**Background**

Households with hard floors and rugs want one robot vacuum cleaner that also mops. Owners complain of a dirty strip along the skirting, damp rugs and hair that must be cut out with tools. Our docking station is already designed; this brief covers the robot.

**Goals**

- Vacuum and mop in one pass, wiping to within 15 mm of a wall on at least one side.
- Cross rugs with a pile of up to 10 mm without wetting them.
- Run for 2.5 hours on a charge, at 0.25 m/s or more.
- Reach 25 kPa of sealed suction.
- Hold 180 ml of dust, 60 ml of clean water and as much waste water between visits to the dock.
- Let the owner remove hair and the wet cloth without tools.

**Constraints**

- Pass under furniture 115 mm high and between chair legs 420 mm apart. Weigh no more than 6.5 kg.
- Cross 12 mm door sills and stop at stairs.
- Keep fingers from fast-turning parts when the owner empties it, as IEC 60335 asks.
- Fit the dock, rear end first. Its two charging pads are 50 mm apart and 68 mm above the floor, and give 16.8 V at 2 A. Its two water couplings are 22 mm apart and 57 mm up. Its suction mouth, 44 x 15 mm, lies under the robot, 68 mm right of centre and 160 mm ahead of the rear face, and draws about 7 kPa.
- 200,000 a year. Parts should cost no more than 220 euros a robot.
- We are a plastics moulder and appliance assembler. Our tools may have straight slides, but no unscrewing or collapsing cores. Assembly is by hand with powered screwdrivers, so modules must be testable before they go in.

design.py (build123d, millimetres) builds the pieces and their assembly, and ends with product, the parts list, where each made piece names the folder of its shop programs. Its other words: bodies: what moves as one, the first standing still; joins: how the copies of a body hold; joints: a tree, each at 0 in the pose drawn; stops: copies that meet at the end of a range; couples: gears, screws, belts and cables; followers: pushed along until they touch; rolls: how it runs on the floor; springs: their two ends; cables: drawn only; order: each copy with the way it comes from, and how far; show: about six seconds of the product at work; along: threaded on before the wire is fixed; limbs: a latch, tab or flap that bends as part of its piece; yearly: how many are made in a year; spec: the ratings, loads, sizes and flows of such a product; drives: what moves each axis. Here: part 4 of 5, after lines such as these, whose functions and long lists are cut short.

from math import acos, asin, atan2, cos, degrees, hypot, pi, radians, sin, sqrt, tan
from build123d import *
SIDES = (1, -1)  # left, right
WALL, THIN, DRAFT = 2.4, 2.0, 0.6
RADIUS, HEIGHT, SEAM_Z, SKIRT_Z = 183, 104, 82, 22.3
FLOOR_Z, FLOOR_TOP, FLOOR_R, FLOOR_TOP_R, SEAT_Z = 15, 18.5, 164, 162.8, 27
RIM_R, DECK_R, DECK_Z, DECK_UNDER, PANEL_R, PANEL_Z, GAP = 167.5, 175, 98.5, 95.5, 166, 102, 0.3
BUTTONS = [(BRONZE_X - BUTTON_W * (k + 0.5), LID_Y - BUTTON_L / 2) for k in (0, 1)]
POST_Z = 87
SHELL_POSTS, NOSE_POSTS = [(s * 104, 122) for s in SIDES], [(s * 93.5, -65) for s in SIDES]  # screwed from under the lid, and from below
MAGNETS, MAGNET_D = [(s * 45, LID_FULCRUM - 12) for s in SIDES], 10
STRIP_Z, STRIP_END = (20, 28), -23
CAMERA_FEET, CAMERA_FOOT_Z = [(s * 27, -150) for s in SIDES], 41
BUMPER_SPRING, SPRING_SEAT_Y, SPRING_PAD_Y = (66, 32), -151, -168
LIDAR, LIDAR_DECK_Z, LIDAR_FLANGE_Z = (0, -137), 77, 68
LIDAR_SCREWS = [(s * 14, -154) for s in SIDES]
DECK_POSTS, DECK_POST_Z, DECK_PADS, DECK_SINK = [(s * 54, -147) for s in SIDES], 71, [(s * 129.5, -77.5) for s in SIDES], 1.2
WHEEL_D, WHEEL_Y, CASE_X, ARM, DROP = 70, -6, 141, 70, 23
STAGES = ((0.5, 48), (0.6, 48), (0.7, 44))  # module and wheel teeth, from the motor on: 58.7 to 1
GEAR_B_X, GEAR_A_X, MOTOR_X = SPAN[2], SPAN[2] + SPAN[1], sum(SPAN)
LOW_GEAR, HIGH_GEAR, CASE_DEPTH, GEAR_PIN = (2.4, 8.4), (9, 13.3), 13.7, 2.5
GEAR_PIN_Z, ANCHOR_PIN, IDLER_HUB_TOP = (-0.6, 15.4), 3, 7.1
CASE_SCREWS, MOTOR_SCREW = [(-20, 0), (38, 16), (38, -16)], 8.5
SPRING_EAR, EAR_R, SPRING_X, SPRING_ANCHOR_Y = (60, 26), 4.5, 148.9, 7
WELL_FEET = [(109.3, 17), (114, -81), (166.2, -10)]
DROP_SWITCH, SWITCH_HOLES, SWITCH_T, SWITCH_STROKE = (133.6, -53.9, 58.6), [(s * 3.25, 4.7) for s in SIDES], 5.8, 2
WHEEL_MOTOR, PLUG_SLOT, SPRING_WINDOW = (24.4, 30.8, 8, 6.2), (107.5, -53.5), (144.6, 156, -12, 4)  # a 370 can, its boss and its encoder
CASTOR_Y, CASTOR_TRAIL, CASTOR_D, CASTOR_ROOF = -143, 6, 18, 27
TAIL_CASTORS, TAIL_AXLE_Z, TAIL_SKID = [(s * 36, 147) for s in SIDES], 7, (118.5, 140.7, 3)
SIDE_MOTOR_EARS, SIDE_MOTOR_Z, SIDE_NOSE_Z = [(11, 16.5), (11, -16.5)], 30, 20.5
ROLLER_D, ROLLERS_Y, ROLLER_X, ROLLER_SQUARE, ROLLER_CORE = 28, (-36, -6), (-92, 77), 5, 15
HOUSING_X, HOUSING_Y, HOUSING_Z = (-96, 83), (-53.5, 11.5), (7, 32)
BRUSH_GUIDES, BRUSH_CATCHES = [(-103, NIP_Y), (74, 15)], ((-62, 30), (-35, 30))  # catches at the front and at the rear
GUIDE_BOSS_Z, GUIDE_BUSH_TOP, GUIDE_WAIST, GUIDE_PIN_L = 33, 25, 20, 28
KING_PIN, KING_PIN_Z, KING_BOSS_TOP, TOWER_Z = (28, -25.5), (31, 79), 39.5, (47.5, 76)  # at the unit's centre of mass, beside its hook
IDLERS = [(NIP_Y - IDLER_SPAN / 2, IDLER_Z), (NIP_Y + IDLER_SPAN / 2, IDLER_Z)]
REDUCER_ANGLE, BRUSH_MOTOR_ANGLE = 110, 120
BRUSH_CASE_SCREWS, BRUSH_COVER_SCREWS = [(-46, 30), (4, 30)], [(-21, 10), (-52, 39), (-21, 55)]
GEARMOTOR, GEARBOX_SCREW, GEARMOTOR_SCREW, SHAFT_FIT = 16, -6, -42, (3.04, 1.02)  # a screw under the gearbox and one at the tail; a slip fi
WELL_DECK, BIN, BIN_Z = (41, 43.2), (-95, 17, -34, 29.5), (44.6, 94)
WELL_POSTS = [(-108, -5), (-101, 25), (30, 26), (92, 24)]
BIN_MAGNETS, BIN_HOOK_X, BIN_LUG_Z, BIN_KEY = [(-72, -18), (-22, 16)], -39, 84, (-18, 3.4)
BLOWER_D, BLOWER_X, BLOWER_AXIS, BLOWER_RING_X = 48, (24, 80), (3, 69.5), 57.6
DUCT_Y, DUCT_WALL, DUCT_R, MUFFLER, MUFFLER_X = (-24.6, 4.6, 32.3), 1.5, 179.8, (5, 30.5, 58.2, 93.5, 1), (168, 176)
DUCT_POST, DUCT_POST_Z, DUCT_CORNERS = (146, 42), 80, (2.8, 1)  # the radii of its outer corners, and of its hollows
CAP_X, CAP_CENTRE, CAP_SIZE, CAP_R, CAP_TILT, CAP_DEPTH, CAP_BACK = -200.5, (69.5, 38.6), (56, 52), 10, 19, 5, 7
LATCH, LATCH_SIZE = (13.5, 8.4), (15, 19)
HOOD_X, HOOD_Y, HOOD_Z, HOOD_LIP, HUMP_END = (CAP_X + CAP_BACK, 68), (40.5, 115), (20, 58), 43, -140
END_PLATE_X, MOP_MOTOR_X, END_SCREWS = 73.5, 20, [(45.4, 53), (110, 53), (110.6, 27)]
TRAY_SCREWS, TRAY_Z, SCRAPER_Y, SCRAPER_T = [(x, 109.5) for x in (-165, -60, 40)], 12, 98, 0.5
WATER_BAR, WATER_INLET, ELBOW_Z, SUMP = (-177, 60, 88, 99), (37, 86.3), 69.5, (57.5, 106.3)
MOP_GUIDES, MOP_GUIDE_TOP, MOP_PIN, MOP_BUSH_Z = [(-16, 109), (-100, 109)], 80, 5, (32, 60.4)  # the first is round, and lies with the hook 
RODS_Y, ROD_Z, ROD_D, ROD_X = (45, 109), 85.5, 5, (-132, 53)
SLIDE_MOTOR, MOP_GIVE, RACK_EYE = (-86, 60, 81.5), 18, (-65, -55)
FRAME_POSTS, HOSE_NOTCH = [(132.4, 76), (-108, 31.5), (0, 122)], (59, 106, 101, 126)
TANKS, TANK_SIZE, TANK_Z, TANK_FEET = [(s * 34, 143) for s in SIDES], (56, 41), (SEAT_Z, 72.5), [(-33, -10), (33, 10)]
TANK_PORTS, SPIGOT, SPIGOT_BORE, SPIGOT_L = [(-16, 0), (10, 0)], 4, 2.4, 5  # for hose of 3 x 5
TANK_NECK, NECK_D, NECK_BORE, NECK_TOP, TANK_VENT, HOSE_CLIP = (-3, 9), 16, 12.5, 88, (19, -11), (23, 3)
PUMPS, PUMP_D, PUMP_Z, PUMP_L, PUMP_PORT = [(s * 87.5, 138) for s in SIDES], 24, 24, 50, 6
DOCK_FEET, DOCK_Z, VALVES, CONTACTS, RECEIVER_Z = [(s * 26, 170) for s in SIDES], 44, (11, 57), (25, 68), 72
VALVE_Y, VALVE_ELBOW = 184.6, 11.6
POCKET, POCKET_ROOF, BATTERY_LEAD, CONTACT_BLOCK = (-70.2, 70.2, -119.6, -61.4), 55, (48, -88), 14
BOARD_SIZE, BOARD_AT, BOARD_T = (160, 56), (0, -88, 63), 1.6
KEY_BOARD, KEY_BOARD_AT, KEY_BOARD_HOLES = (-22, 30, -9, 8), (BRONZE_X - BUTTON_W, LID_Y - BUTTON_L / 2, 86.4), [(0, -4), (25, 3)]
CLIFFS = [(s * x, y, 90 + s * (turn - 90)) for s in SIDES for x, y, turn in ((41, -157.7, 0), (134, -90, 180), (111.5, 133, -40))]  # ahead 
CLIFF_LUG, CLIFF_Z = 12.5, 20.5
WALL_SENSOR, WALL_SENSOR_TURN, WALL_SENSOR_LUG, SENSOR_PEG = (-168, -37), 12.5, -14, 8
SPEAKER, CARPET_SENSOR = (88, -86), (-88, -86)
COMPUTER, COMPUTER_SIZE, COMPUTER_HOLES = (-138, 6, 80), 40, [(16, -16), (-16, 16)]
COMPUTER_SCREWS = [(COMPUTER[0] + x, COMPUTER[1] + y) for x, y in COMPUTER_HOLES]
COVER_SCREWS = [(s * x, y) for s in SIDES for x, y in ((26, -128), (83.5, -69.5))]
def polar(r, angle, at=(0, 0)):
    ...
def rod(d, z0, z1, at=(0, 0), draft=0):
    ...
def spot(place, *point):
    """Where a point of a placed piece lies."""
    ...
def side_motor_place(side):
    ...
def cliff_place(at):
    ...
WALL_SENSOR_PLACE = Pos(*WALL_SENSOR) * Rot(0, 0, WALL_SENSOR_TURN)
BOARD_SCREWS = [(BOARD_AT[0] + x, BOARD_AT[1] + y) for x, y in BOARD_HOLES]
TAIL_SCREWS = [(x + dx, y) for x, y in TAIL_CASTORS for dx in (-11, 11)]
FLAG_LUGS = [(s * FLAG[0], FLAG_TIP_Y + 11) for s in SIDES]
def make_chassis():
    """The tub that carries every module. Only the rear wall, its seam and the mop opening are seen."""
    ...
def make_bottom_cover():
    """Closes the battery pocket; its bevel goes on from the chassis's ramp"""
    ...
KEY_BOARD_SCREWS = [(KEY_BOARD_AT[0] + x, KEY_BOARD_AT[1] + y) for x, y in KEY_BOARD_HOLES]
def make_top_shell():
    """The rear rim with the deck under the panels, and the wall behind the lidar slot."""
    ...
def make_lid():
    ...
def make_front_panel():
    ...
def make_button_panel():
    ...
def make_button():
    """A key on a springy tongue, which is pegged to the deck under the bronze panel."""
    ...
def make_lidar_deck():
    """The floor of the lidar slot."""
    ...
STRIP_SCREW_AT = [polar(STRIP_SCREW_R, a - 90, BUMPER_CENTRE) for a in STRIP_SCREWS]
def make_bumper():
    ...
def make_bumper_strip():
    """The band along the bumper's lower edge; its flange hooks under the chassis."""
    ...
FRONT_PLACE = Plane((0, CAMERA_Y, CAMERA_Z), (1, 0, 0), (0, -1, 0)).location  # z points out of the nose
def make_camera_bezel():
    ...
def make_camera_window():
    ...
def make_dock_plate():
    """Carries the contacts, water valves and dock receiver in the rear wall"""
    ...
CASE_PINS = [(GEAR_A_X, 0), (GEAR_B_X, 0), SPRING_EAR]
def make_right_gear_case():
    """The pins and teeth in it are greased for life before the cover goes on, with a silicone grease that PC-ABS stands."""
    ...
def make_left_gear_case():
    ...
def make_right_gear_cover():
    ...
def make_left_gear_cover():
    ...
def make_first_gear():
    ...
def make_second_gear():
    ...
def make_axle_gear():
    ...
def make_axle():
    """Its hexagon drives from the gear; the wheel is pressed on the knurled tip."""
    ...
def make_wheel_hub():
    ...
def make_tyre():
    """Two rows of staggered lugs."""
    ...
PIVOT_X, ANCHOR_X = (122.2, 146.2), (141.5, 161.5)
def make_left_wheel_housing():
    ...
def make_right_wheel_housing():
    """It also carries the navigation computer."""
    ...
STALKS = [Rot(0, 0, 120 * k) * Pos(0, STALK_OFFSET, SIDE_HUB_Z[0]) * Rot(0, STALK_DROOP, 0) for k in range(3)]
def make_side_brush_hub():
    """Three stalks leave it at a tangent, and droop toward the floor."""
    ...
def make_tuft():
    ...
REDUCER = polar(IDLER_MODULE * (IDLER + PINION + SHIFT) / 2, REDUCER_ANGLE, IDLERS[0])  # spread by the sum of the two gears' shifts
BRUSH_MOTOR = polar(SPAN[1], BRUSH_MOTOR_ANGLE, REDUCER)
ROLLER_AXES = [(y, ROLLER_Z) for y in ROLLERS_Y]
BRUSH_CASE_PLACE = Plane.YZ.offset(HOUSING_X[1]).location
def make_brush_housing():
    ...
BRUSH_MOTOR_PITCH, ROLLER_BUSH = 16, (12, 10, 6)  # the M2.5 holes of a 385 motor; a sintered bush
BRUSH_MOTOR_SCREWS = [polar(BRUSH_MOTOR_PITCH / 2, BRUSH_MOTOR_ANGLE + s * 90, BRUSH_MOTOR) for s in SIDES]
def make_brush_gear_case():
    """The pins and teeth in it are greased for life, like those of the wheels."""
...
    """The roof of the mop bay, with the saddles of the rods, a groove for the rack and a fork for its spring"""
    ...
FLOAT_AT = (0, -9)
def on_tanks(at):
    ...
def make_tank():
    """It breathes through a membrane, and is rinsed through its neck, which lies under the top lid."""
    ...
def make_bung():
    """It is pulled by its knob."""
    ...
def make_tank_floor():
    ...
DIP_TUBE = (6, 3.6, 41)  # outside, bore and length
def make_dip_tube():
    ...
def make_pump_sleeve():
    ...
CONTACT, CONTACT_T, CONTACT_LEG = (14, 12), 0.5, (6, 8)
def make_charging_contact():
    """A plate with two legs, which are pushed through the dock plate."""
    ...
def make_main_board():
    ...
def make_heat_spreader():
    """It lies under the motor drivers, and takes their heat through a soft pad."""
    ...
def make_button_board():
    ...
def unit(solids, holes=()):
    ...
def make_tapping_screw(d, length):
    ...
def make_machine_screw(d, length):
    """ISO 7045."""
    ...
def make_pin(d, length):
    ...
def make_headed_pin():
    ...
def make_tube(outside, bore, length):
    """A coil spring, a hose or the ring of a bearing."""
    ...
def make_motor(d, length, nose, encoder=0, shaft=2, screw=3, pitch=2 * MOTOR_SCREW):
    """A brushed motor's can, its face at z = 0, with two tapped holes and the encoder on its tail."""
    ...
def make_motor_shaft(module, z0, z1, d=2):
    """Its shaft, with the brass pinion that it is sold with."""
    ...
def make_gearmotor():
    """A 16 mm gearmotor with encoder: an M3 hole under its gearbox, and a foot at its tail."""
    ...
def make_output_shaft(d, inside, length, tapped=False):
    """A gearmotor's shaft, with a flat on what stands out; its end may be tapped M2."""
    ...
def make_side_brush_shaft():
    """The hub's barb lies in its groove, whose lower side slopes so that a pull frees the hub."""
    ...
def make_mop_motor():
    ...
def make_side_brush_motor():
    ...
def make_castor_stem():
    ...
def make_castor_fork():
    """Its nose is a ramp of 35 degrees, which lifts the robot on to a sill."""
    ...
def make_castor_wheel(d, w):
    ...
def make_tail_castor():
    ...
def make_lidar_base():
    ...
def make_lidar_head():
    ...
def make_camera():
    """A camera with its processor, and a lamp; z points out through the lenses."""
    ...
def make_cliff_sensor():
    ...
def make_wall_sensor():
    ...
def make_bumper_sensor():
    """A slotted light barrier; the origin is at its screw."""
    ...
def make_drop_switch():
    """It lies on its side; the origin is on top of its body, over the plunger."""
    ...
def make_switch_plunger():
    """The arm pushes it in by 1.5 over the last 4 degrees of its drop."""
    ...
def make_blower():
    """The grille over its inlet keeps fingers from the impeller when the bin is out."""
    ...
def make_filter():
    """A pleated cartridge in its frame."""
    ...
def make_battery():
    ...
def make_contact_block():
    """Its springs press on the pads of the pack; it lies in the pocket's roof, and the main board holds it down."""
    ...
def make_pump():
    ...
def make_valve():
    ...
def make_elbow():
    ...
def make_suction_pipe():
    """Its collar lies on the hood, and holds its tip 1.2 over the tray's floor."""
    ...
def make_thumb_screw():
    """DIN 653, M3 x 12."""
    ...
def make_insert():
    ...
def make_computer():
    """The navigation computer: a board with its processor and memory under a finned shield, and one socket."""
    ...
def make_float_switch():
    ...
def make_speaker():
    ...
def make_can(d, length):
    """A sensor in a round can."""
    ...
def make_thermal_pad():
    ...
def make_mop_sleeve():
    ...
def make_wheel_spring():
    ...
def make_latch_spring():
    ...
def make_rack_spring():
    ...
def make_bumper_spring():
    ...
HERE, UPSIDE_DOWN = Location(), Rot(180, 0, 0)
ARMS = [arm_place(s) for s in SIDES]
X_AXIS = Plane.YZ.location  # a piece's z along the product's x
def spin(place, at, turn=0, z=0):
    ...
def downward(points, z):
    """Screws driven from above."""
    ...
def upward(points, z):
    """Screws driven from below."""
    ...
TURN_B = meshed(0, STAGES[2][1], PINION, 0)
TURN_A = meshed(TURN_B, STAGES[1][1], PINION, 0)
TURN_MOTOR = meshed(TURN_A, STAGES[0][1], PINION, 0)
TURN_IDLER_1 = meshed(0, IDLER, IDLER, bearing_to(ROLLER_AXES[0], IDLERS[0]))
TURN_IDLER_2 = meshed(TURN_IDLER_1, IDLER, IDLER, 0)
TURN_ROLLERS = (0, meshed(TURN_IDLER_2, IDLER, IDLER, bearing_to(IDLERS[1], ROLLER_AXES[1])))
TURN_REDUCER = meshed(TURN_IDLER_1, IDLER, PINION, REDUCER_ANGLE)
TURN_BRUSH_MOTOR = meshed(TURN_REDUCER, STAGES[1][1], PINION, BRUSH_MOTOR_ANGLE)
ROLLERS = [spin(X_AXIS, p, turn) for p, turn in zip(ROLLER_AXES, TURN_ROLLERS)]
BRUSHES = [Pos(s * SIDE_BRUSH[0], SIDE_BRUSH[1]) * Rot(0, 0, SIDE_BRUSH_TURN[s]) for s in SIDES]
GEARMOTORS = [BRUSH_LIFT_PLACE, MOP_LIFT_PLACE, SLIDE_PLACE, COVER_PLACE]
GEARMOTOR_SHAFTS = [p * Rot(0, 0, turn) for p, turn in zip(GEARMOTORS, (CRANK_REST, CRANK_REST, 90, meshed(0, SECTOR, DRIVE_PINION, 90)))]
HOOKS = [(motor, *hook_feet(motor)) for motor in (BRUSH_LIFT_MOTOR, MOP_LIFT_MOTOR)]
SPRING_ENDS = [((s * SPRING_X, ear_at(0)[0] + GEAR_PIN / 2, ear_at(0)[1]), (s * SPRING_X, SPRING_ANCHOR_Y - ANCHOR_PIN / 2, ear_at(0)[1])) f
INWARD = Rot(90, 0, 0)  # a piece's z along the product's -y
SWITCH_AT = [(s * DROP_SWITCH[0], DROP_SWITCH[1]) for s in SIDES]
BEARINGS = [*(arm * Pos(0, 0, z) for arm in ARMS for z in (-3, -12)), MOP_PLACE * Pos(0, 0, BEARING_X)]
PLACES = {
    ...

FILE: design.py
    **dict.fromkeys(("Camera bezel", "Camera window", "Camera"), [FRONT_PLACE]),
    "Button": downward(BUTTONS, 0),
    "Magnet": downward(MAGNETS, DECK_Z - 3.1) + downward(MAGNETS, PANEL_Z - WALL - 2) + downward(BIN_MAGNETS, BIN_Z[0] - 2) + downward(BIN_MAGNETS, BIN_Z[0]),
    "Bumper spring": [Pos(s * BUMPER_SPRING[0], SPRING_SEAT_Y, BUMPER_SPRING[1]) * INWARD for s in SIDES],
    # Wheel modules
    "Left gear case": ARMS[:1], "Left gear cover": ARMS[:1], "Right gear case": ARMS[1:], "Right gear cover": ARMS[1:],
    **dict.fromkeys(("Axle", "Axle gear", "Wheel hub", "Tyre"), ARMS),
    "First gear": [spin(arm, (GEAR_A_X, 0), TURN_A) for arm in ARMS],
    "Second gear": [*(spin(arm, (GEAR_B_X, 0), TURN_B) for arm in ARMS), spin(BRUSH_CASE_PLACE, REDUCER, TURN_REDUCER)],
    "Wheel motor": [spin(arm, (MOTOR_X, 0)) for arm in ARMS],
    "Wheel motor shaft": [spin(arm, (MOTOR_X, 0), TURN_MOTOR) for arm in ARMS],
    "Gear pin": [*(spin(arm, (x, -s * y), z=GEAR_PIN_Z[0]) for arm, s in zip(ARMS, SIDES) for x, y in CASE_PINS), spin(BRUSH_CASE_PLACE, REDUCER, z=GEAR_PIN_Z[0])],
    "Pivot pin": [spin(arm, (ARM, 0), z=PIVOT_X[0] - CASE_X) for arm in ARMS],
    "Anchor pin": [spin(arm, (WHEEL_Y - SPRING_ANCHOR_Y, -s * SPRING_EAR[1]), z=ANCHOR_X[0] - CASE_X) for arm, s in zip(ARMS, SIDES)],
    "Wheel spring": [Pos(*ends[1]) * INWARD for ends in SPRING_ENDS],
    **dict.fromkeys(("Drop switch", "Switch plunger"), downward(SWITCH_AT, DROP_SWITCH[2])),
    "Bearing inner ring": BEARINGS, "Bearing outer ring": BEARINGS,
    "Castor stem": [Pos(0, CASTOR_Y)], "Castor fork": [Pos(0, CASTOR_Y)], "Castor wheel": [spin(X_AXIS, (CASTOR_Y + CASTOR_TRAIL, CASTOR_D / 2))],
    "Tail castor": downward(TAIL_CASTORS, 0), "Tail castor wheel": [spin(X_AXIS, (y, TAIL_AXLE_Z), z=x) for x, y in TAIL_CASTORS],
    # Brushes
    "Side brush motor": [side_motor_place(s) for s in SIDES],
    "Side brush shaft": [p * Pos(0, 0, SIDE_NOSE_Z) * UPSIDE_DOWN for p in BRUSHES],
    "Side brush hub": BRUSHES,
    "Bristle tuft": [p * stalk for p in BRUSHES for stalk in STALKS],
    "Brush gear case": [BRUSH_CASE_PLACE], "Brush gear cover": [BRUSH_CASE_PLACE],
    "Rubber roller": ROLLERS, "Roller core": ROLLERS, "Roller shaft": ROLLERS, "Roller cap": [spin(X_AXIS, p) for p in ROLLER_AXES],
    "Roller gear": [spin(BRUSH_CASE_PLACE, p, turn) for p, turn in zip(ROLLER_AXES, TURN_ROLLERS)],
    "Idler gear": [spin(BRUSH_CASE_PLACE, p, turn) for p, turn in zip(IDLERS, (TURN_IDLER_1, TURN_IDLER_2))],
    "Idler pin": [spin(BRUSH_CASE_PLACE, p, z=IDLER_HUB_TOP + 0.2 - 10) for p in IDLERS],
    "Brush motor": [spin(BRUSH_CASE_PLACE, BRUSH_MOTOR, BRUSH_MOTOR_ANGLE)], "Brush motor shaft": [spin(BRUSH_CASE_PLACE, BRUSH_MOTOR, TURN_BRUSH_MOTOR)],
    "Squeegee": [Pos(sum(ROLLER_X) / 2, HOUSING_Y[1] - 1.5, HOUSING_Z[0] - WALL - LIP[1] / 2)],
    "Guide pin": downward(BRUSH_GUIDES, WELL_DECK[1] - GUIDE_PIN_L), "King pin": [Pos(*KING_PIN, KING_PIN_Z[0])], "Mop guide pin": downward(MOP_GUIDES, MOP_BUSH_Z[0]),
    "Roller bush": [spin(BRUSH_CASE_PLACE, p, z=THIN - ROLLER_BUSH[2]) for p in ROLLER_AXES], "Felt washer": [spin(X_AXIS, p, z=ROLLER_X[1]) for p in ROLLER_AXES],
    "Gearmotor": GEARMOTORS, "Gearmotor shaft": GEARMOTOR_SHAFTS, "Lift crank": GEARMOTOR_SHAFTS[:2], "Drive pinion": GEARMOTOR_SHAFTS[2:],
    "Lift hook": [Pos(motor[0], feet[0][1], z) for motor, feet, z in HOOKS],
    # Air
    "Throat gasket": [Pos(0, 0, WELL_DECK[1])], "Port gasket": [Pos(0, 0, WELL_DECK[1])], "Lid gasket": [Pos(0, 0, BIN_LID_Z - THIN_FOAM)],
    "Filter gasket": [spin(X_AXIS, (0, 0), z=FILTER_X[1])], "Inlet gasket": [spin(X_AXIS, BLOWER_AXIS, z=BOOT_FACE - THICK_FOAM)], "Emptying flap": [Pos(0, 0, FLAP_Z)],
    "Inlet boot": [spin(X_AXIS, BLOWER_AXIS)], "Blower": [spin(X_AXIS, BLOWER_AXIS)], "Blower ring": [spin(X_AXIS, BLOWER_AXIS, z=BLOWER_RING_X)],
    "Inlet flap": [Pos(0, 0, STANDPIPE_Z)], "Muffler": [spin(X_AXIS, (0, 0), z=MUFFLER_X[0])],
    # Mop
    "End cap": [CAP_PLACE], "Cap back": [CAP_PLACE], "Latch": [CAP_PLACE], "Latch spring": [CAP_PLACE * Pos(LATCH[0], LATCH_FOOT, (THIN + CAP_DEPTH) / 2) * INWARD], "Ring collar": [MOP_PLACE * Pos(0, 0, RING_X)],
    "Mop rack": [HERE], "Rack spring": [spin(X_AXIS, (RODS_Y[0], ROD_Z), z=RACK_EYE[1])],
    "Tray screw": upward(TRAY_SCREWS, TRAY_Z), "Tray insert": upward(TRAY_SCREWS, HOOD_Z[0] + SCRAPER_T),
    "Water elbow": [Pos(*WATER_INLET)], "Suction pipe": [Pos(*SUMP)], "Strainer": [Pos(*SUMP, TRAY_Z + THIN)],
    **dict.fromkeys(("Cover ring", "Carpet cover", "Cover gear", "End plate", "Mop core", "Mop sleeve", "Drive dog", "Idler plug"), [MOP_PLACE]),
    **dict.fromkeys(("Mop motor", ), [MOP_PLACE * Pos(0, 0, MOP_MOTOR_X) * Rot(0, 0, 90) * UPSIDE_DOWN]),
    "Mop motor shaft": [MOP_PLACE * Pos(0, 0, MOP_MOTOR_X) * UPSIDE_DOWN],
    "Guide rod": [spin(X_AXIS, (y, ROD_Z), z=ROD_X[0]) for y in RODS_Y],
    # Water
    "Dip tube": downward(on_tanks(TANK_PORTS[0]), TANK_Z[1] - WALL - DIP_TUBE[2]), "Tank bung": downward(on_tanks(TANK_NECK), NECK_TOP), "Vent membrane": downward(on_tanks(TANK_VENT), TANK_Z[1]),
    "Tank": downward(TANKS, 0), "Tank floor": downward(TANKS, 0), "Float switch": downward(on_tanks(FLOAT_AT), TANK_Z[1]),
    "Pump": downward(PUMPS, PUMP_Z), "Pump sleeve": downward(PUMPS, PUMP_Z),
    "Water valve": [Pos(s * VALVES[0], VALVE_Y, VALVES[1]) * INWARD for s in SIDES],
    # Electrics
    "Charging contact": [Pos(s * CONTACTS[0], 184.6 + CONTACT_T, CONTACTS[1]) * INWARD for s in SIDES],
    "Dock receiver": [Pos(0, RADIUS + 2, RECEIVER_Z) * INWARD],
    "Battery": [Pos(0, sum(POCKET[2:]) / 2, (FLOOR_Z + 1 + POCKET_ROOF) / 2)],
    "Contact block": [Pos(*BATTERY_LEAD)], "Main board": [Pos(*BOARD_AT)], "Button board": [Pos(*KEY_BOARD_AT)], "Computer": [Pos(*COMPUTER)],
    "Lidar base": [Pos(*LIDAR)], "Lidar head": [Pos(*LIDAR)],
    "Cliff sensor": [cliff_place(p) for p in CLIFFS], "Wall sensor": [WALL_SENSOR_PLACE], "Bumper sensor": downward(FLAG_LUGS, 0),
    "Carpet sensor": [Pos(*CARPET_SENSOR, FLOOR_TOP)], "Speaker": [Pos(*SPEAKER, FLOOR_TOP)],
}

# Screws, by their job; each points along its own -z
SCREWS = {
    "Shell screw": (2.9, 9.5, downward(SHELL_POSTS, POST_Z + THIN) + upward(NOSE_POSTS, POST_Z - THIN)),
    "Frame screw": (2.9, 9.5, downward(FRAME_POSTS, POST_Z + THIN)),
    "Deck screw": (2.9, 9.5, downward(DECK_POSTS, DECK_POST_Z + THIN) + downward(DECK_PADS, LIDAR_DECK_Z - DECK_SINK)),
    "Well screw": (2.9, 9.5, downward(WELL_POSTS, WELL_DECK[1])),
    "Wheel housing screw": (2.9, 9.5, downward([(s * x, y) for s in SIDES for x, y in WELL_FEET], SEAT_Z + WALL)),
    "Side motor screw": (2.9, 9.5, [side_motor_place(s) * Pos(*p, SIDE_MOTOR_Z + WALL) for s in SIDES for p in SIDE_MOTOR_EARS]),
    "Duct screw": (2.9, 9.5, downward([DUCT_POST], DUCT_POST_Z + THIN)),
    "Tank screw": (2.9, 9.5, downward([(x + dx, y + dy) for x, y in TANKS for dx, dy in TANK_FEET], SEAT_Z + WALL)),
    "Dock plate screw": (2.9, 9.5, downward(DOCK_FEET, DOCK_Z + 2.6)),
    "Camera screw": (2.9, 9.5, downward(CAMERA_FEET, CAMERA_FOOT_Z + THIN)),
    "Lidar screw": (2.9, 9.5, upward(LIDAR_SCREWS, LIDAR_FLANGE_Z - THIN)),
    "Bottom screw": (2.9, 9.5, upward(COVER_SCREWS, FLOOR_Z - WALL)),
    "Tail castor screw": (2.9, 8, upward(TAIL_SCREWS, FLOOR_Z - 1.6)),
    "Board screw": (2.9, 8, downward(BOARD_SCREWS, BOARD_AT[2] + BOARD_T)),
    "Gearmotor screw": (2.2, 6.5, [Pos(*gearmotor_seat(p)[1]) * Pos(0, 0, 1.5) for p in GEARMOTORS]),
    "Strip screw": (2.2, 9.5, upward(STRIP_SCREW_AT, STRIP_Z[0])),
    "Gear cover screw": (2.2, 9.5, [*(spin(arm, p, z=CASE_DEPTH + THIN) for arm in ARMS for p in CASE_SCREWS), *(spin(BRUSH_CASE_PLACE, p, z=CASE_DEPTH + THIN) for p in BRUSH_COVER_SCREWS)]),
    "Gear case screw": (2.2, 6.5, [spin(BRUSH_CASE_PLACE, p, z=THIN) for p in BRUSH_CASE_SCREWS]),
    "End plate screw": (2.2, 13, [spin(X_AXIS, p, z=END_PLATE_X + WALL) for p in END_SCREWS]),
    "Hook screw": (2.2, 6.5, [p for motor, feet, z in HOOKS for p in downward(feet, z + THIN)]),
    "Switch screw": (2.2, 13, upward([(x + dx, y + dy) for x, y in SWITCH_AT for dx, dy in SWITCH_HOLES], DROP_SWITCH[2] - SWITCH_T)),
    "Button board screw": (2.2, 6.5, upward(KEY_BOARD_SCREWS, KEY_BOARD_AT[2])),
    "Computer screw": (2.2, 6.5, downward(COMPUTER_SCREWS, COMPUTER[2] + BOARD_T)),
    "Sensor screw": (2.2, 6.5, [*(cliff_place(p) * Pos(CLIFF_LUG, 0, SEAT_Z + 1.6) for p in CLIFFS), WALL_SENSOR_PLACE * Pos(0, WALL_SENSOR_LUG, SEAT_Z + 5.6), *downward(FLAG_LUGS, SEAT_Z + 3.6)]),
}
PLACES.update({name: places for name, (d, length, places) in SCREWS.items()})
PLACES["Hub screw"] = [MOP_PLACE * Pos(0, 0, DOG_END) * UPSIDE_DOWN]
PLACES["Motor screw"] = [*(spin(arm, (MOTOR_X, s * MOTOR_SCREW), z=THIN) for arm in ARMS for s in SIDES), *(spin(MOP_PLACE, (s * MOTOR_SCREW, 0), z=MOP_MOTOR_X - THIN) * UPSIDE_DOWN for s in SIDES)]
PLACES["Brush motor screw"] = [spin(BRUSH_CASE_PLACE, p, z=THIN) for p in BRUSH_MOTOR_SCREWS]
PLACES["Gearbox screw"] = [Pos(*gearmotor_seat(p)[0]) * Pos(0, 0, -grip) * UPSIDE_DOWN for p, grip in zip(GEARMOTORS, (WALL, 2.5, 2.5, 2.8))]


def copies(name, piece=None):
    piece = piece or make_tapping_screw(*SCREWS[name][:2])
    return [place * piece for place in PLACES[name]]


if __name__ == "__main__":
    assembly = Compound(children=[
        *copies("Chassis", make_chassis()),  # Chassis
        *copies("Bottom cover", make_bottom_cover()),  # Bottom cover
        *copies("Top shell", make_top_shell()),  # Top shell
        *copies("Lid", make_lid()),  # Lid
        *copies("Front panel", make_front_panel()),  # Front panel
        *copies("Button panel", make_button_panel()),  # Button panel
        *copies("Button", make_button()),  # Button
        *copies("Lidar deck", make_lidar_deck()),  # Lidar deck
        *copies("Bumper", make_bumper()),  # Bumper
        *copies("Bumper strip", make_bumper_strip()),  # Bumper strip
        *copies("Camera bezel", make_camera_bezel()),  # Camera bezel
        *copies("Camera window", make_camera_window()),  # Camera window
        *copies("Dock plate", make_dock_plate()),  # Dock plate
        *copies("Left wheel housing", make_left_wheel_housing()),  # Left wheel housing
        *copies("Right wheel housing", make_right_wheel_housing()),  # Right wheel housing
        *copies("Left gear case", make_left_gear_case()),  # Left gear case
        *copies("Right gear case", make_right_gear_case()),  # Right gear case
        *copies("Left gear cover", make_left_gear_cover()),  # Left gear cover
        *copies("Right gear cover", make_right_gear_cover()),  # Right gear cover
        *copies("First gear", make_first_gear()),  # First gear
        *copies("Second gear", make_second_gear()),  # Second gear
        *copies("Axle gear", make_axle_gear()),  # Axle gear
        *copies("Axle", make_axle()),  # Axle
        *copies("Wheel hub", make_wheel_hub()),  # Wheel hub
        *copies("Tyre", make_tyre()),  # Tyre
        *copies("Wheel spring", make_wheel_spring()),  # Wheel spring
        *copies("Bumper spring", make_bumper_spring()),  # Bumper spring
        *copies("Side brush hub", make_side_brush_hub()),  # Side brush hub
        *copies("Brush housing", make_brush_housing()),  # Brush housing
        *copies("Brush gear case", make_brush_gear_case()),  # Brush gear case
        *copies("Brush gear cover", make_brush_gear_cover()),  # Brush gear cover
        *copies("Idler gear", make_idler_gear()),  # Idler gear
        *copies("Roller gear", make_roller_gear()),  # Roller gear
        *copies("Roller shaft", make_roller_shaft()),  # Roller shaft
        *copies("Rubber roller", make_rubber_roller()),  # Rubber roller
        *copies("Roller core", make_roller_core()),  # Roller core
        *copies("Roller cap", make_roller_cap()),  # Roller cap
        *copies("Brush frame", make_brush_frame()),  # Brush frame
        *copies("Squeegee", make_squeegee()),  # Squeegee
        *copies("Lift crank", make_crank()),  # Lift crank
        *copies("Lift hook", make_lift_hook()),  # Lift hook
        *copies("Drive pinion", make_drive_pinion()),  # Drive pinion
        *copies("Bin well", make_bin_well()),  # Bin well
        *copies("Throat gasket", make_throat_gasket()),  # Throat gasket
        *copies("Port gasket", make_port_gasket()),  # Port gasket
        *copies("Lid gasket", make_lid_gasket()),  # Lid gasket
        *copies("Filter gasket", make_filter_gasket()),  # Filter gasket
        *copies("Inlet gasket", make_inlet_gasket()),  # Inlet gasket
        *copies("Bin", make_bin()),  # Bin
        *copies("Bin lid", make_bin_lid()),  # Bin lid
        *copies("Bin handle", make_bin_handle()),  # Bin handle
        *copies("Inlet flap", make_inlet_flap()),  # Inlet flap
        *copies("Emptying flap", make_emptying_flap()),  # Emptying flap
        *copies("Inlet boot", make_inlet_boot()),  # Inlet boot
        *copies("Blower ring", make_blower_ring()),  # Blower ring
        *copies("Duct front", make_duct_front()),  # Duct front
        *copies("Duct rear", make_duct_rear()),  # Duct rear
        *copies("Mop hood", make_mop_hood()),  # Mop hood
        *copies("Nozzle lid", make_nozzle_lid()),  # Nozzle lid
        *copies("Tray", make_tray()),  # Tray
        *copies("Scraper", make_scraper()),  # Scraper
        *copies("End cap", make_end_cap()),  # End cap
        *copies("Latch", make_latch()),  # Latch
        *copies("Cap back", make_cap_back()),  # Cap back
        *copies("Latch spring", make_latch_spring()),  # Latch spring
        *copies("Ring collar", make_ring_collar()),  # Ring collar
        *copies("Cover ring", make_cover_ring()),  # Cover ring
        *copies("Carpet cover", make_carpet_cover()),  # Carpet cover
        *copies("Cover gear", make_cover_gear()),  # Cover gear
        *copies("End plate", make_end_plate()),  # End plate
        *copies("Mop core", make_mop_core()),  # Mop core
        *copies("Drive dog", make_drive_dog()),  # Drive dog
        *copies("Idler plug", make_idler_plug()),  # Idler plug
        *copies("Mop carriage", make_carriage()),  # Mop carriage
        *copies("Mop frame", make_mop_frame()),  # Mop frame
        *copies("Mop rack", make_rack()),  # Mop rack
        *copies("Rack spring", make_rack_spring()),  # Rack spring
        *copies("Tank", make_tank()),  # Tank
        *copies("Tank floor", make_tank_floor()),  # Tank floor
        *copies("Dip tube", make_dip_tube()),  # Dip tube
        *copies("Tank bung", make_bung()),  # Tank bung
        *copies("Pump sleeve", make_pump_sleeve()),  # Pump sleeve
        *copies("Charging contact", make_charging_contact()),  # Charging contact
        *copies("Muffler", make_muffler()),  # Muffler
        *copies("Heat spreader", make_heat_spreader()),  # Heat spreader
        *copies("Main board", make_main_board()),  # Main board
        *copies("Button board", make_button_board()),  # Button board
        *copies("Magnet", make_pin(MAGNET_D, 2)),  # Magnet
        *copies("Gear pin", make_pin(GEAR_PIN, 16)),  # Gear pin
        *copies("Idler pin", make_headed_pin()),  # Idler pin
        *copies("Anchor pin", make_pin(ANCHOR_PIN, 20)),  # Anchor pin
        *copies("Pivot pin", make_pin(4, 24)),  # Pivot pin
        *copies("Guide pin", make_pin(4, GUIDE_PIN_L)),  # Guide pin
        *copies("King pin", make_pin(4, KING_PIN_Z[1] - KING_PIN_Z[0])),  # King pin
        *copies("Roller bush", make_tube(*ROLLER_BUSH)),  # Roller bush
        *copies("Felt washer", make_tube(14, 7.2, 1)),  # Felt washer
        *copies("Mop guide pin", make_pin(MOP_PIN, MOP_GUIDE_TOP - MOP_BUSH_Z[0])),  # Mop guide pin
        *copies("Guide rod", make_pin(ROD_D, ROD_X[1] - ROD_X[0])),  # Guide rod
        *copies("Bearing inner ring", make_tube(8.2, 6, 5)),  # Bearing inner ring
        *copies("Bearing outer ring", make_tube(13, 8.6, 5)),  # Bearing outer ring
        *copies("Wheel motor", make_motor(*WHEEL_MOTOR)),  # Wheel motor
        *copies("Wheel motor shaft", make_motor_shaft(STAGES[0][0], 2.2, 6.4)),  # Wheel motor shaft
        *copies("Brush motor", make_motor(27.7, 38, 10, 0, 2.3, 2.5, BRUSH_MOTOR_PITCH)),  # Brush motor
        *copies("Brush motor shaft", make_motor_shaft(STAGES[1][0], 8.6, 13.3, 2.3)),  # Brush motor shaft
        *copies("Gearmotor", make_gearmotor()),  # Gearmotor
        *copies("Gearmotor shaft", make_output_shaft(3, 9, 5)),  # Gearmotor shaft
        *copies("Mop motor", make_mop_motor()),  # Mop motor
        *copies("Mop motor shaft", make_output_shaft(6, 12, MOP_SHAFT_L, tapped=True)),  # Mop motor shaft
        *copies("Mop sleeve", make_mop_sleeve()),  # Mop sleeve
        *copies("Side brush motor", make_side_brush_motor()),  # Side brush motor
        *copies("Side brush shaft", make_side_brush_shaft()),  # Side brush shaft
        *copies("Bristle tuft", make_tuft()),  # Bristle tuft
        *copies("Castor stem", make_castor_stem()),  # Castor stem
        *copies("Castor fork", make_castor_fork()),  # Castor fork
        *copies("Castor wheel", make_castor_wheel(CASTOR_D, 14)),  # Castor wheel
        *copies("Tail castor", make_tail_castor()),  # Tail castor
        *copies("Tail castor wheel", make_castor_wheel(12, 8)),  # Tail castor wheel
        *copies("Lidar base", make_lidar_base()),  # Lidar base
        *copies("Lidar head", make_lidar_head()),  # Lidar head
        *copies("Camera", make_camera()),  # Camera
        *copies("Cliff sensor", make_cliff_sensor()),  # Cliff sensor
        *copies("Wall sensor", make_wall_sensor()),  # Wall sensor
        *copies("Bumper sensor", make_bumper_sensor()),  # Bumper sensor
        *copies("Drop switch", make_drop_switch()),  # Drop switch
        *copies("Switch plunger", make_switch_plunger()),  # Switch plunger
        *copies("Carpet sensor", make_can(15.8, 10)),  # Carpet sensor
        *copies("Dock receiver", make_can(8, 10)),  # Dock receiver
        *copies("Speaker", make_speaker()),  # Speaker
        *copies("Thermal pad", make_thermal_pad()),  # Thermal pad
        *copies("Blower", make_blower()),  # Blower
        *copies("Filter", make_filter()),  # Filter
        *copies("Battery", make_battery()),  # Battery
        *copies("Pump", make_pump()),  # Pump
        *copies("Water valve", make_valve()),  # Water valve
        *copies("Float switch", make_float_switch()),  # Float switch
        *copies("Vent membrane", unit(rod(10, 0, 0.3))),  # Vent membrane
        *copies("Water elbow", make_elbow()),  # Water elbow
        *copies("Suction pipe", make_suction_pipe()),  # Suction pipe
        *copies("Strainer", make_tube(7, 6.2, HOOD_Z[0] - TRAY_Z - THIN)),  # Strainer
        *copies("Tray screw", make_thumb_screw()),  # Tray screw
        *copies("Tray insert", make_insert()),  # Tray insert
        *copies("Computer", make_computer()),  # Computer
        *copies("Contact block", make_contact_block()),  # Contact block
        *copies("Motor screw", make_machine_screw(3, 5)),  # Motor screw
        *copies("Brush motor screw", make_machine_screw(2.5, 5)),  # Brush motor screw
        *copies("Gearbox screw", make_machine_screw(3, 6)),  # Gearbox screw
        *copies("Hub screw", make_machine_screw(2, 5)),  # Hub screw
        *copies("Shell screw"),  # Shell screw
        *copies("Frame screw"),  # Frame screw
        *copies("Deck screw"),  # Deck screw
        *copies("Well screw"),  # Well screw
        *copies("Wheel housing screw"),  # Wheel housing screw
        *copies("Side motor screw"),  # Side motor screw
        *copies("Duct screw"),  # Duct screw
        *copies("Tank screw"),  # Tank screw
        *copies("Dock plate screw"),  # Dock plate screw
        *copies("Camera screw"),  # Camera screw
        *copies("Lidar screw"),  # Lidar screw
        *copies("Bottom screw"),  # Bottom screw
        *copies("Tail castor screw"),  # Tail castor screw
        *copies("Board screw"),  # Board screw
        *copies("Gearmotor screw"),  # Gearmotor screw
        *copies("Strip screw"),  # Strip screw
        *copies("Gear cover screw"),  # Gear cover screw
        *copies("Gear case screw"),  # Gear case screw
        *copies("End plate screw"),  # End plate screw
        *copies("Hook screw"),  # Hook screw
        *copies("Switch screw"),  # Switch screw
        *copies("Button board screw"),  # Button board screw
        *copies("Computer screw"),  # Computer screw
        *copies("Sensor screw"),  # Sensor screw
    ])


# ---------------------------------------------------------------- the product
def each(name, *numbers):
    """The names of a piece's copies: all of them, or those numbered."""
    return [f"{name}-{k}" for k in numbers or range(1, len(PLACES[name]) + 1)]


def first(*names):
    return [f"{name}-1" for name in names]


def made(folder, material, finish, **more):
    return {"folder": folder, "material": material, "finish": finish, **more}


def bought(name, grams, finish, material="steel", **more):
    return {"bought": name, "grams": grams, "finish": finish, "material": material, **more}


def pair(name, fixed, moving):
    """The fixed and the moving part of one bought unit: name, grams, finish and further words for each."""
    return {part[0]: bought(name, part[1], part[2], **(part[3] if len(part) > 3 else {})) for part in (fixed, moving)}


def hinge(name, on, moves, at, axis=(1, 0, 0), **more):
    return {"name": name, "type": "hinge", "on": on, "moves": moves, "at": list(at), "axis": list(axis), **more}


def slide(name, on, moves, at, axis, travel, start=0, **more):
    return {"name": name, "type": "slide", "on": on, "moves": moves, "at": list(at), "axis": list(axis), "range": [start, travel], **more}


def origin(name, k=1, z=0):
    return spot(PLACES[name][k - 1], 0, 0, z)


def gears(follows, drive, ratio, *between):
    return {"follows": follows, "drive": drive, "ratio": ratio, "between": list(between)}


def put(names, way=None, travel=120, **more):
    """A step of assembly: the copies come from that way."""
    return {"put": [names] if isinstance(names, str) else names, **({"from": list(way), "travel": travel} if way else {}), **more}


def singly(names, way, travel=120):
    return [put(name, way, travel) for name in names]


def drive_in(name, *numbers):
    """Steps that drive screws, each along its own axis."""
    return [put(copy, [round(v, 4) for v in Plane(PLACES[name][int(copy.rpartition("-")[2]) - 1]).z_dir], 25) for copy in each(name, *numbers)]


def group(name, *steps):
    return {"group": name, "steps": [step for item in steps for step in (item if isinstance(item, list) else [item])]}


SHELL, BLACK, INNER, BRONZE = "#3a393c plastic", "#1c1c1e plastic", "#55565a plastic", "#ad9478 paint"
WHITE, CREAM, LIME, ACETAL = "white plastic", "#e8dfc4 plastic", "#a9d24a plastic", "acetal (POM)"
UP, DOWN, LEFT, RIGHT, FRONT, BACK = (0, 0, 1), (0, 0, -1), (1, 0, 0), (-1, 0, 0), (0, -1, 0), (0, 1, 0)
HANDS = (("left", 1, 1), ("right", 2, -1))  # name, number of its copies, side
TAPPED, TAPPED_385 = ({"threads": [{"male": False, "d": d, "pitch": pitch, "from": [0, s * y, 0], "to": [0, s * y, -4.5]} for s in SIDES]} for d, pitch, y in ((3, 0.5, MOTOR_SCREW), (2.5, 0.45, BRUSH_MOTOR_PITCH / 2)))
TAPPED_GEARBOX = {"threads": [{"male": False, "d": 3, "pitch": 0.5, "from": [0, -GEARMOTOR / 2, GEARBOX_SCREW], "to": [0, 4.5 - GEARMOTOR / 2, GEARBOX_SCREW]}]}


def tapped_end(length):
    return {"threads": [{"male": False, "d": 2, "pitch": 0.4, "from": [0, 0, length], "to": [0, 0, length - SHAFT_TAP]}]}


pieces = {
    "Chassis": made("chassis", "PC-ABS", SHELL),
    "Bottom cover": made("bottom_cover", "PC-ABS", BLACK),
    "Top shell": made("top_shell", "PC-ABS", SHELL),
    "Lid": made("lid", "PC-ABS", "#4c4b4d plastic"),
    "Front panel": made("front_panel", "PC-ABS", "#424144 plastic"),
    "Button panel": made("button_panel", "PC", BRONZE),
    "Button": made("button", "PC", BRONZE),
    "Lidar deck": made("lidar_deck", "PC-ABS", "#0e0e10 plastic"),
    "Bumper": made("bumper", "PC-ABS", "#3f3c40 paint"),
    "Bumper strip": made("bumper_strip", "PC-ABS", "#4b4c53 plastic"),
    "Camera bezel": made("camera_bezel", "ABS", BLACK),
    "Camera window": made("camera_window", "PC", "#050506 plastic"),
    "Dock plate": made("dock_plate", "ABS", BLACK),
    "Left wheel housing": made("left_wheel_housing", "PC-ABS", BLACK),
    "Right wheel housing": made("right_wheel_housing", "PC-ABS", BLACK),
    "Left gear case": made("left_gear_case", "PC-ABS", INNER),
    "Right gear case": made("right_gear_case", "PC-ABS", INNER),
    "Left gear cover": made("left_gear_cover", "PC-ABS", INNER),
    "Right gear cover": made("right_gear_cover", "PC-ABS", INNER),
    "First gear": made("first_gear", ACETAL, WHITE),
    "Second gear": made("second_gear", "PA6", CREAM),
    "Axle gear": made("axle_gear", ACETAL, WHITE),
    "Axle": made("axle", "cold-heading steel C10C", "zinc steel"),
    "Wheel hub": made("wheel_hub", "PC-ABS", INNER),
    "Tyre": made("tyre", "TPU", "black rubber"),
    "Wheel spring": made("wheel_spring", "stainless steel 304", "stainless steel"),
    "Bumper spring": made("bumper_spring", "stainless steel 304", "stainless steel"),
    "Latch spring": made("latch_spring", "stainless steel 304", "stainless steel"),
    "Rack spring": made("rack_spring", "stainless steel 304", "stainless steel"),
    "Side brush hub": made("side_brush_hub", ACETAL, "#22a862 plastic"),
    "Brush housing": made("brush_housing", "PC-ABS", INNER),
    "Brush gear case": made("brush_gear_case", "PC-ABS", INNER),
    "Brush gear cover": made("brush_gear_cover", "PC-ABS", INNER),
    "Idler gear": made("idler_gear", ACETAL, WHITE),
    "Roller gear": made("roller_gear", "PA6", CREAM),
    "Roller shaft": made("roller_shaft", "free-cutting steel 11SMnPb30", "zinc steel"),
    "Rubber roller": made("rubber_roller", "TPE", "#22a862 rubber"),
    "Roller core": made("roller_core", "ABS", INNER),
    "Roller cap": made("roller_cap", ACETAL, LIME),
    "Brush frame": made("brush_frame", "ABS", INNER),
    "Squeegee": made("squeegee", "rubber EPDM", "black rubber"),
    "Lift crank": made("crank", "sintered steel", "steel"),
    "Lift hook": made("lift_hook", "PA6-GF30", INNER),
    "Drive pinion": made("drive_pinion", "sintered steel", "steel"),
    "Bin well": made("bin_well", "PC-ABS", BLACK),
    "Throat gasket": made("throat_gasket", "foam", "dark grey foam"),
    "Port gasket": made("port_gasket", "foam", "dark grey foam"),
    "Lid gasket": made("lid_gasket", "foam", "dark grey foam"),
    "Filter gasket": made("filter_gasket", "foam", "dark grey foam"),
    "Inlet gasket": made("inlet_gasket", "foam", "dark grey foam"),
    "Bin": made("bin", "PC", "clear"),
    "Bin lid": made("bin_lid", "PC", "clear"),
    "Bin handle": made("bin_handle", "PC", "clear"),
    "Inlet flap": made("inlet_flap", "rubber EPDM", "black rubber"),
    "Emptying flap": made("emptying_flap", "rubber EPDM", "black rubber"),
    "Inlet boot": made("inlet_boot", "rubber EPDM", "black rubber"),
    "Blower ring": made("blower_ring", "rubber EPDM", "black rubber"),
    "Duct front": made("duct_front", "ABS", BLACK),
    "Duct rear": made("duct_rear", "ABS", BLACK),
    "Mop hood": made("mop_hood", "PC-ABS", "#2c2c2e plastic"),
    "Nozzle lid": made("nozzle_lid", "PC-ABS", SHELL),
    "Tray": made("tray", "PC-ABS", INNER),
    "Scraper": made("scraper", "stainless steel 304", "stainless steel"),
    "End cap": made("end_cap", "ABS", "#9d9d9e plastic"),
    "Cap back": made("cap_back", "ABS", "#2c2c2e plastic"),
    "Ring collar": made("ring_collar", "ABS", INNER),
    "Latch": made("latch", "ABS", LIME),
    "Cover ring": made("cover_ring", ACETAL, "#7d7d7f plastic"),
    "Carpet cover": made("carpet_cover", "PC-ABS", "#48484a plastic"),
    "Cover gear": made("cover_gear", "PBT-GF30", CREAM),
    "End plate": made("end_plate", "PC-ABS", INNER),
    "Mop core": made("mop_core", "ABS", INNER),
    "Drive dog": made("drive_dog", ACETAL, WHITE),
    "Idler plug": made("idler_plug", "ABS", INNER),
    "Mop carriage": made("carriage", ACETAL, INNER),
    "Mop frame": made("mop_frame", "PC-ABS", BLACK),
    "Mop rack": made("mop_rack", ACETAL, WHITE),
    "Tank": made("tank", "ABS", "#c9d3d8 plastic"),
    "Tank floor": made("tank_floor", "ABS", "#c9d3d8 plastic"),
    "Dip tube": made("dip_tube", "silicone", "white rubber"),
    "Tank bung": made("tank_bung", "rubber EPDM", "black rubber"),
    "Pump sleeve": made("pump_sleeve", "rubber EPDM", "black rubber"),
    "Charging contact": made("charging_contact", "phosphor bronze", "gold"),
    "Muffler": made("muffler", "foam", "dark grey foam"),
    "Heat spreader": made("heat_spreader", "aluminium 5052-H32", "aluminium"),
    "Main board": made("main_board", "FR4", "green"),
    "Button board": made("button_board", "FR4", "green"),
    **{name: {"bought": f"TAPPING {d}x{length}"} for name, (d, length, places) in SCREWS.items()},
    "Tray screw": bought("knurled thumb screw DIN 653 M3 x 12, stainless", 2.8, "stainless steel", "stainless steel 303", threads=[{"male": True, "d": 3, "pitch": 0.5, "from": [0, 0, 0], "to": [0, 0, -12]}]), "Tray insert": {"bought": "INSERT M3x4"},
    "Motor screw": {"bought": "ISO7045 M3x5"}, "Brush motor screw": {"bought": "ISO7045 M2.5x5"}, "Gearbox screw": {"bought": "ISO7045 M3x6"}, "Hub screw": {"bought": "ISO7045 M2x5"},  # all are sold with a locking patch
    "Magnet": {"bought": f"MAGNET {MAGNET_D}x2"},
    "Gear pin": {"bought": "ISO2338 2.5x16"}, "Idler pin": bought("knurled pin 2.5 x 10 with head, for plastics", 0.5, "steel"), "Anchor pin": bought("knurled pin 3 x 20, for plastics", 1.1, "steel"),
    "Pivot pin": bought("pin 4 x 24 with knurled end, for plastics", 2.4, "steel"), "Guide pin": bought("stainless pin 4 x 28 with knurled end, for plastics", 2.7, "stainless steel", "stainless steel 303"),
    "Mop guide pin": bought("stainless pin 5 x 48 with knurled end, for plastics", 7.4, "stainless steel", "stainless steel 303"),
    "King pin": bought("stainless pin 4 x 48 with knurled end, for plastics", 4.7, "stainless steel", "stainless steel 303"),
    "Roller bush": bought("oil-filled sintered bronze bush 10 x 12 x 6", 1.4, "bronze", "sintered bronze"), "Felt washer": bought("felt washer 7.2 x 14 x 1", 0.04, "#b9bcb8 fabric", "felt"),
    "Guide rod": bought("hardened and ground stainless shaft 5 h6 x 185", 28.5, "stainless steel", "stainless steel 420"),
    "Bearing inner ring": {"bought": "BEARING 686"}, "Bearing outer ring": {"bought": "BEARING 686"},  # all have rubber seals, and the mop's is stainless
    **pair("brushed DC motor 370, 14.4 V 6 W 4700 rpm, with Hall encoder, suppression capacitors and pinion", ("Wheel motor", 62, "zinc steel", TAPPED), ("Wheel motor shaft", 1.4, "brass")),
    **pair("brushed DC motor 385, 14.4 V 20 W 8800 rpm, with suppression capacitors and pinion", ("Brush motor", 92, "zinc steel", TAPPED_385), ("Brush motor shaft", 2.2, "brass")),
    **pair("geared DC motor 16 mm, 14.4 V 1.5 W, 250:1, with Hall encoder, suppression capacitors, tapped gearbox and tail foot", ("Gearmotor", 40, "zinc steel", TAPPED_GEARBOX), ("Gearmotor shaft", 0.8, "steel")),
    **pair("sealed planetary geared DC motor 25 mm with 6 mm shaft, 14.4 V 10 W, 34:1, 200 rpm, with Hall encoder and suppression capacitors", ("Mop motor", 130, "zinc steel", TAPPED), ("Mop motor shaft", 6.5, "steel", tapped_end(MOP_SHAFT_L))),
    **pair("flat geared DC motor, 14.4 V 2 W, 40:1, 180 rpm, with grooved shaft and suppression capacitors", ("Side brush motor", 72, BLACK), ("Side brush shaft", 2, "steel")),
    **pair("scanning lidar 5 V 1.5 W with brushless motor and encoder", ("Lidar base", 55, BLACK, {"material": "PC"}), ("Lidar head", 20, BLACK, {"material": "PC"})),
    **{name: bought("swivel castor 18 mm with knurled push-in stem", grams, finish, material) for name, grams, finish, material in (("Castor stem", 4, "zinc steel", "steel"), ("Castor fork", 14, BLACK, "PA6"), ("Castor wheel", 4, INNER, "PA6"))},
    **pair("fixed castor 12 mm", ("Tail castor", 5, "zinc steel"), ("Tail castor wheel", 1, INNER, {"material": "PA6"})),
    "Mop sleeve": bought("microfibre roller sleeve 38 x 256, 7 mm pile", 62, "#b9bcb8 fabric", "felt"),
    "Bristle tuft": bought("nylon bristle tuft, 58 long", 0.7, "#111112 plastic", "PA6"),
    "Blower": bought("brushless vacuum blower 14.4 V 90 W 30 kPa, with driver and inlet grille", 150, INNER, "PBT-GF30"),
    "Filter": bought("pleated HEPA filter cartridge 58 x 44 x 12", 14, "white", "card"),
    "Battery": bought("lithium-ion battery pack 14.4 V 6 Ah 86 Wh, 4S3P 18650, with protection board, fuse and thermistor", 700, "#2a62b8 plastic", "PVC"),
    "Contact block": bought("battery connector block with 5 spring contacts of 12 A, two for each pole and one for the thermistor", 4, BLACK, "PBT-GF30"),
    "Pump": bought("diaphragm water pump 14.4 V 3 W", 68, WHITE, "PP"),
    "Water valve": bought("self-sealing dock valve 8 mm with elbow and hose barb", 2, WHITE, "ABS"),
    "Float switch": bought("reed float switch 8 mm, with a float 12 long that sinks in by 8", 4, WHITE, "ABS"),
    "Water elbow": bought("hose elbow 4 mm with barb", 0.3, WHITE, "ABS"), "Suction pipe": bought("stainless pipe 4 x 2.4 with collar and hose barb", 3.4, "stainless steel", "stainless steel 304"),
    "Strainer": bought("stainless mesh strainer 7 x 6, 0.3 mm mesh", 0.2, "stainless steel", "stainless steel 304"), "Vent membrane": bought("ePTFE vent 10 mm for ultrasonic welding, tight against water to 0.6 bar", 0.03, WHITE, "PTFE"),
    "Computer": bought("navigation computer module 40 x 40 with heat sink: quad-core processor, 512 MB RAM, 4 GB flash, 5 V 2.5 W", 18, "green", "FR4"),
    "Camera": bought("camera module with vision processor and LED lamp, 5 V 2 W", 42, "#17181c plastic", "PC"),
    "Cliff sensor": bought("infrared cliff sensor 3.3 V", 4, BLACK, "PC"),
    "Wall sensor": bought("infrared wall distance sensor 3.3 V", 7, "#050506 plastic", "PC"),
    "Bumper sensor": bought("slotted light barrier 3.3 V", 1.5, BLACK, "PC"),
    **{name: bought("long-stroke microswitch 12.8 x 6.5 x 5.8, 30 V 0.1 A", grams, finish, "PBT-GF30") for name, grams, finish in (("Drop switch", 1.5, BLACK), ("Switch plunger", 0.05, "red plastic"))},
    "Carpet sensor": bought("ultrasonic carpet sensor 16 mm, 3.3 V", 5, "aluminium", "aluminium"),
    "Dock receiver": bought("infrared receiver 38 kHz, 3.3 V", 1, "#050506 plastic", "PC"),
    "Thermal pad": bought("thermal pad 78 x 30 x 1.6, 3 W/mK", 10, "#6f8fb5 rubber", "silicone"),
    "Speaker": bought("loudspeaker 20 mm, 8 ohm 1 W", 6, "zinc steel"),
}

bodies = {
    "frame": first("Chassis"),
    "bumper": [*first("Bumper", "Bumper strip"), *each("Strip screw")],
    "lidar head": first("Lidar head"), "castor fork": first("Castor fork"), "castor wheel": first("Castor wheel"),
    "brush unit": [*first("Brush housing", "Brush gear case", "Brush gear cover", "Brush frame", "Squeegee", "Brush motor", "Lift hook"), *each("Roller cap"), *each("Idler pin"), "Gear pin-7",
                   *each("Gear case screw"), *each("Gear cover screw", 7, 8, 9), *each("Brush motor screw"), *each("Hook screw", 1, 2), "King pin-1", *each("Roller bush")],
    "front roller": first("Rubber roller", "Roller core", "Roller shaft", "Roller gear", "Felt washer"), "rear roller": ["Rubber roller-2", "Roller core-2", "Roller shaft-2", "Roller gear-2", "Felt washer-2"],
    "front idler": ["Idler gear-1"], "rear idler": ["Idler gear-2"], "brush reducer": ["Second gear-3"], "brush rotor": first("Brush motor shaft"),
    "brush crank": first("Lift crank", "Gearmotor shaft"),
    "carriage": [*first("Mop carriage"), *each("Mop guide pin"), *each("Gearmotor", 2, 3), *each("Gearmotor screw", 2, 3), *each("Gearbox screw", 2, 3)],
    "rack": first("Mop rack"), "latch": first("Latch"),
    "mop crank": ["Lift crank-2", "Gearmotor shaft-2"], "slide pinion": ["Drive pinion-1", "Gearmotor shaft-3"], "cover pinion": ["Drive pinion-2", "Gearmotor shaft-4"],
    "mop hood": [*first("Mop hood", "Nozzle lid", "Tray", "Scraper", "End cap", "Cap back", "Ring collar", "End plate", "Mop motor", "Water elbow", "Suction pipe", "Strainer"), "Lift hook-2", "Gearmotor-4", "Gearmotor screw-4", "Gearbox screw-4", "Bearing outer ring-5",
                 *each("Tray screw"), *each("Tray insert"), *each("End plate screw"), *each("Hook screw", 3, 4), *each("Motor screw", 5, 6)],
    "mop roller": [*first("Mop core", "Mop sleeve", "Drive dog", "Idler plug", "Mop motor shaft"), "Bearing inner ring-5", "Hub screw-1"],
    "carpet cover": first("Carpet cover", "Cover ring", "Cover gear"),
}

joins = [
    *(["Lid-1", m, "glue"] for m in each("Magnet", 3, 4)), *(["Top shell-1", m, "glue"] for m in each("Magnet", 1, 2)), *([a, b, "magnet"] for a, b in zip(each("Magnet", 1, 2), each("Magnet", 3, 4))),
    ["Front panel-1", "Top shell-1", "glue"], ["Button panel-1", "Top shell-1", "glue"], *([b, "Top shell-1", "glue"] for b in each("Button")),
    ["Camera bezel-1", "Camera-1", "glue"], ["Camera window-1", "Camera bezel-1", "glue"],
    *([c, "Dock plate-1", "glue"] for c in (*each("Water valve"), *each("Charging contact"), "Dock receiver-1")),
    ["Castor stem-1", "Chassis-1", "press"], ["Speaker-1", "Chassis-1", "glue"], ["Carpet sensor-1", "Chassis-1", "glue"],
    *([p, "Brush gear case-1", "press"] for p in each("Idler pin") + each("Roller bush")), ["King pin-1", "Brush housing-1", "press"], ["Brush frame-1", "Brush housing-1", "snap"], ["Squeegee-1", "Brush frame-1", "glue"],
    *([p, "Bin well-1", "press"] for p in each("Guide pin")), *([p, "Mop carriage-1", "press"] for p in each("Mop guide pin")), *([r, "Mop frame-1", "press"] for r in each("Guide rod")),
    *([piece, shaft, "glue"] for piece, shaft in zip(each("Lift crank") + each("Drive pinion"), each("Gearmotor shaft"))),
    ["Thermal pad-1", "Heat spreader-1", "glue"], ["Muffler-1", "Duct rear-1", "glue"], ["Duct front-1", "Duct rear-1", "weld"],
    *([p, "Bin well-1", "glue"] for p in (*first("Throat gasket", "Port gasket"), *each("Magnet", 5, 6))), *([m, "Bin-1", "glue"] for m in each("Magnet", 7, 8)), *([a, b, "magnet"] for a, b in zip(each("Magnet", 5, 6), each("Magnet", 7, 8))),
    ["Lid gasket-1", "Bin lid-1", "glue"], ["Filter gasket-1", "Filter-1", "glue"], ["Inlet gasket-1", "Inlet boot-1", "glue"],
    ["Bin lid-1", "Bin-1", "snap"], ["Bin handle-1", "Bin lid-1", "weld"], ["Inlet flap-1", "Bin-1", "press"], ["Emptying flap-1", "Bin-1", "glue"], ["Inlet boot-1", "Blower-1", "press"], ["Blower ring-1", "Blower-1", "press"],
    ["Nozzle lid-1", "Mop hood-1", "weld"], ["Water elbow-1", "Nozzle lid-1", "glue"], ["Suction pipe-1", "Mop hood-1", "glue"], ["Strainer-1", "Tray-1", "glue"], *([i, "Mop hood-1", "press"] for i in each("Tray insert")),
    ["Cap back-1", "End cap-1", "weld"], ["Ring collar-1", "Cap back-1", "glue"], ["Bearing outer ring-5", "Cap back-1", "press"],
    ["Mop sleeve-1", "Mop core-1", "glue"], ["Idler plug-1", "Mop core-1", "glue"], ["Drive dog-1", "Mop motor shaft-1", "press"],
    ["Carpet cover-1", "Cover gear-1", "glue"],
]

LATCH_WAY = (0, *polar(1, -90 - CAP_TILT))
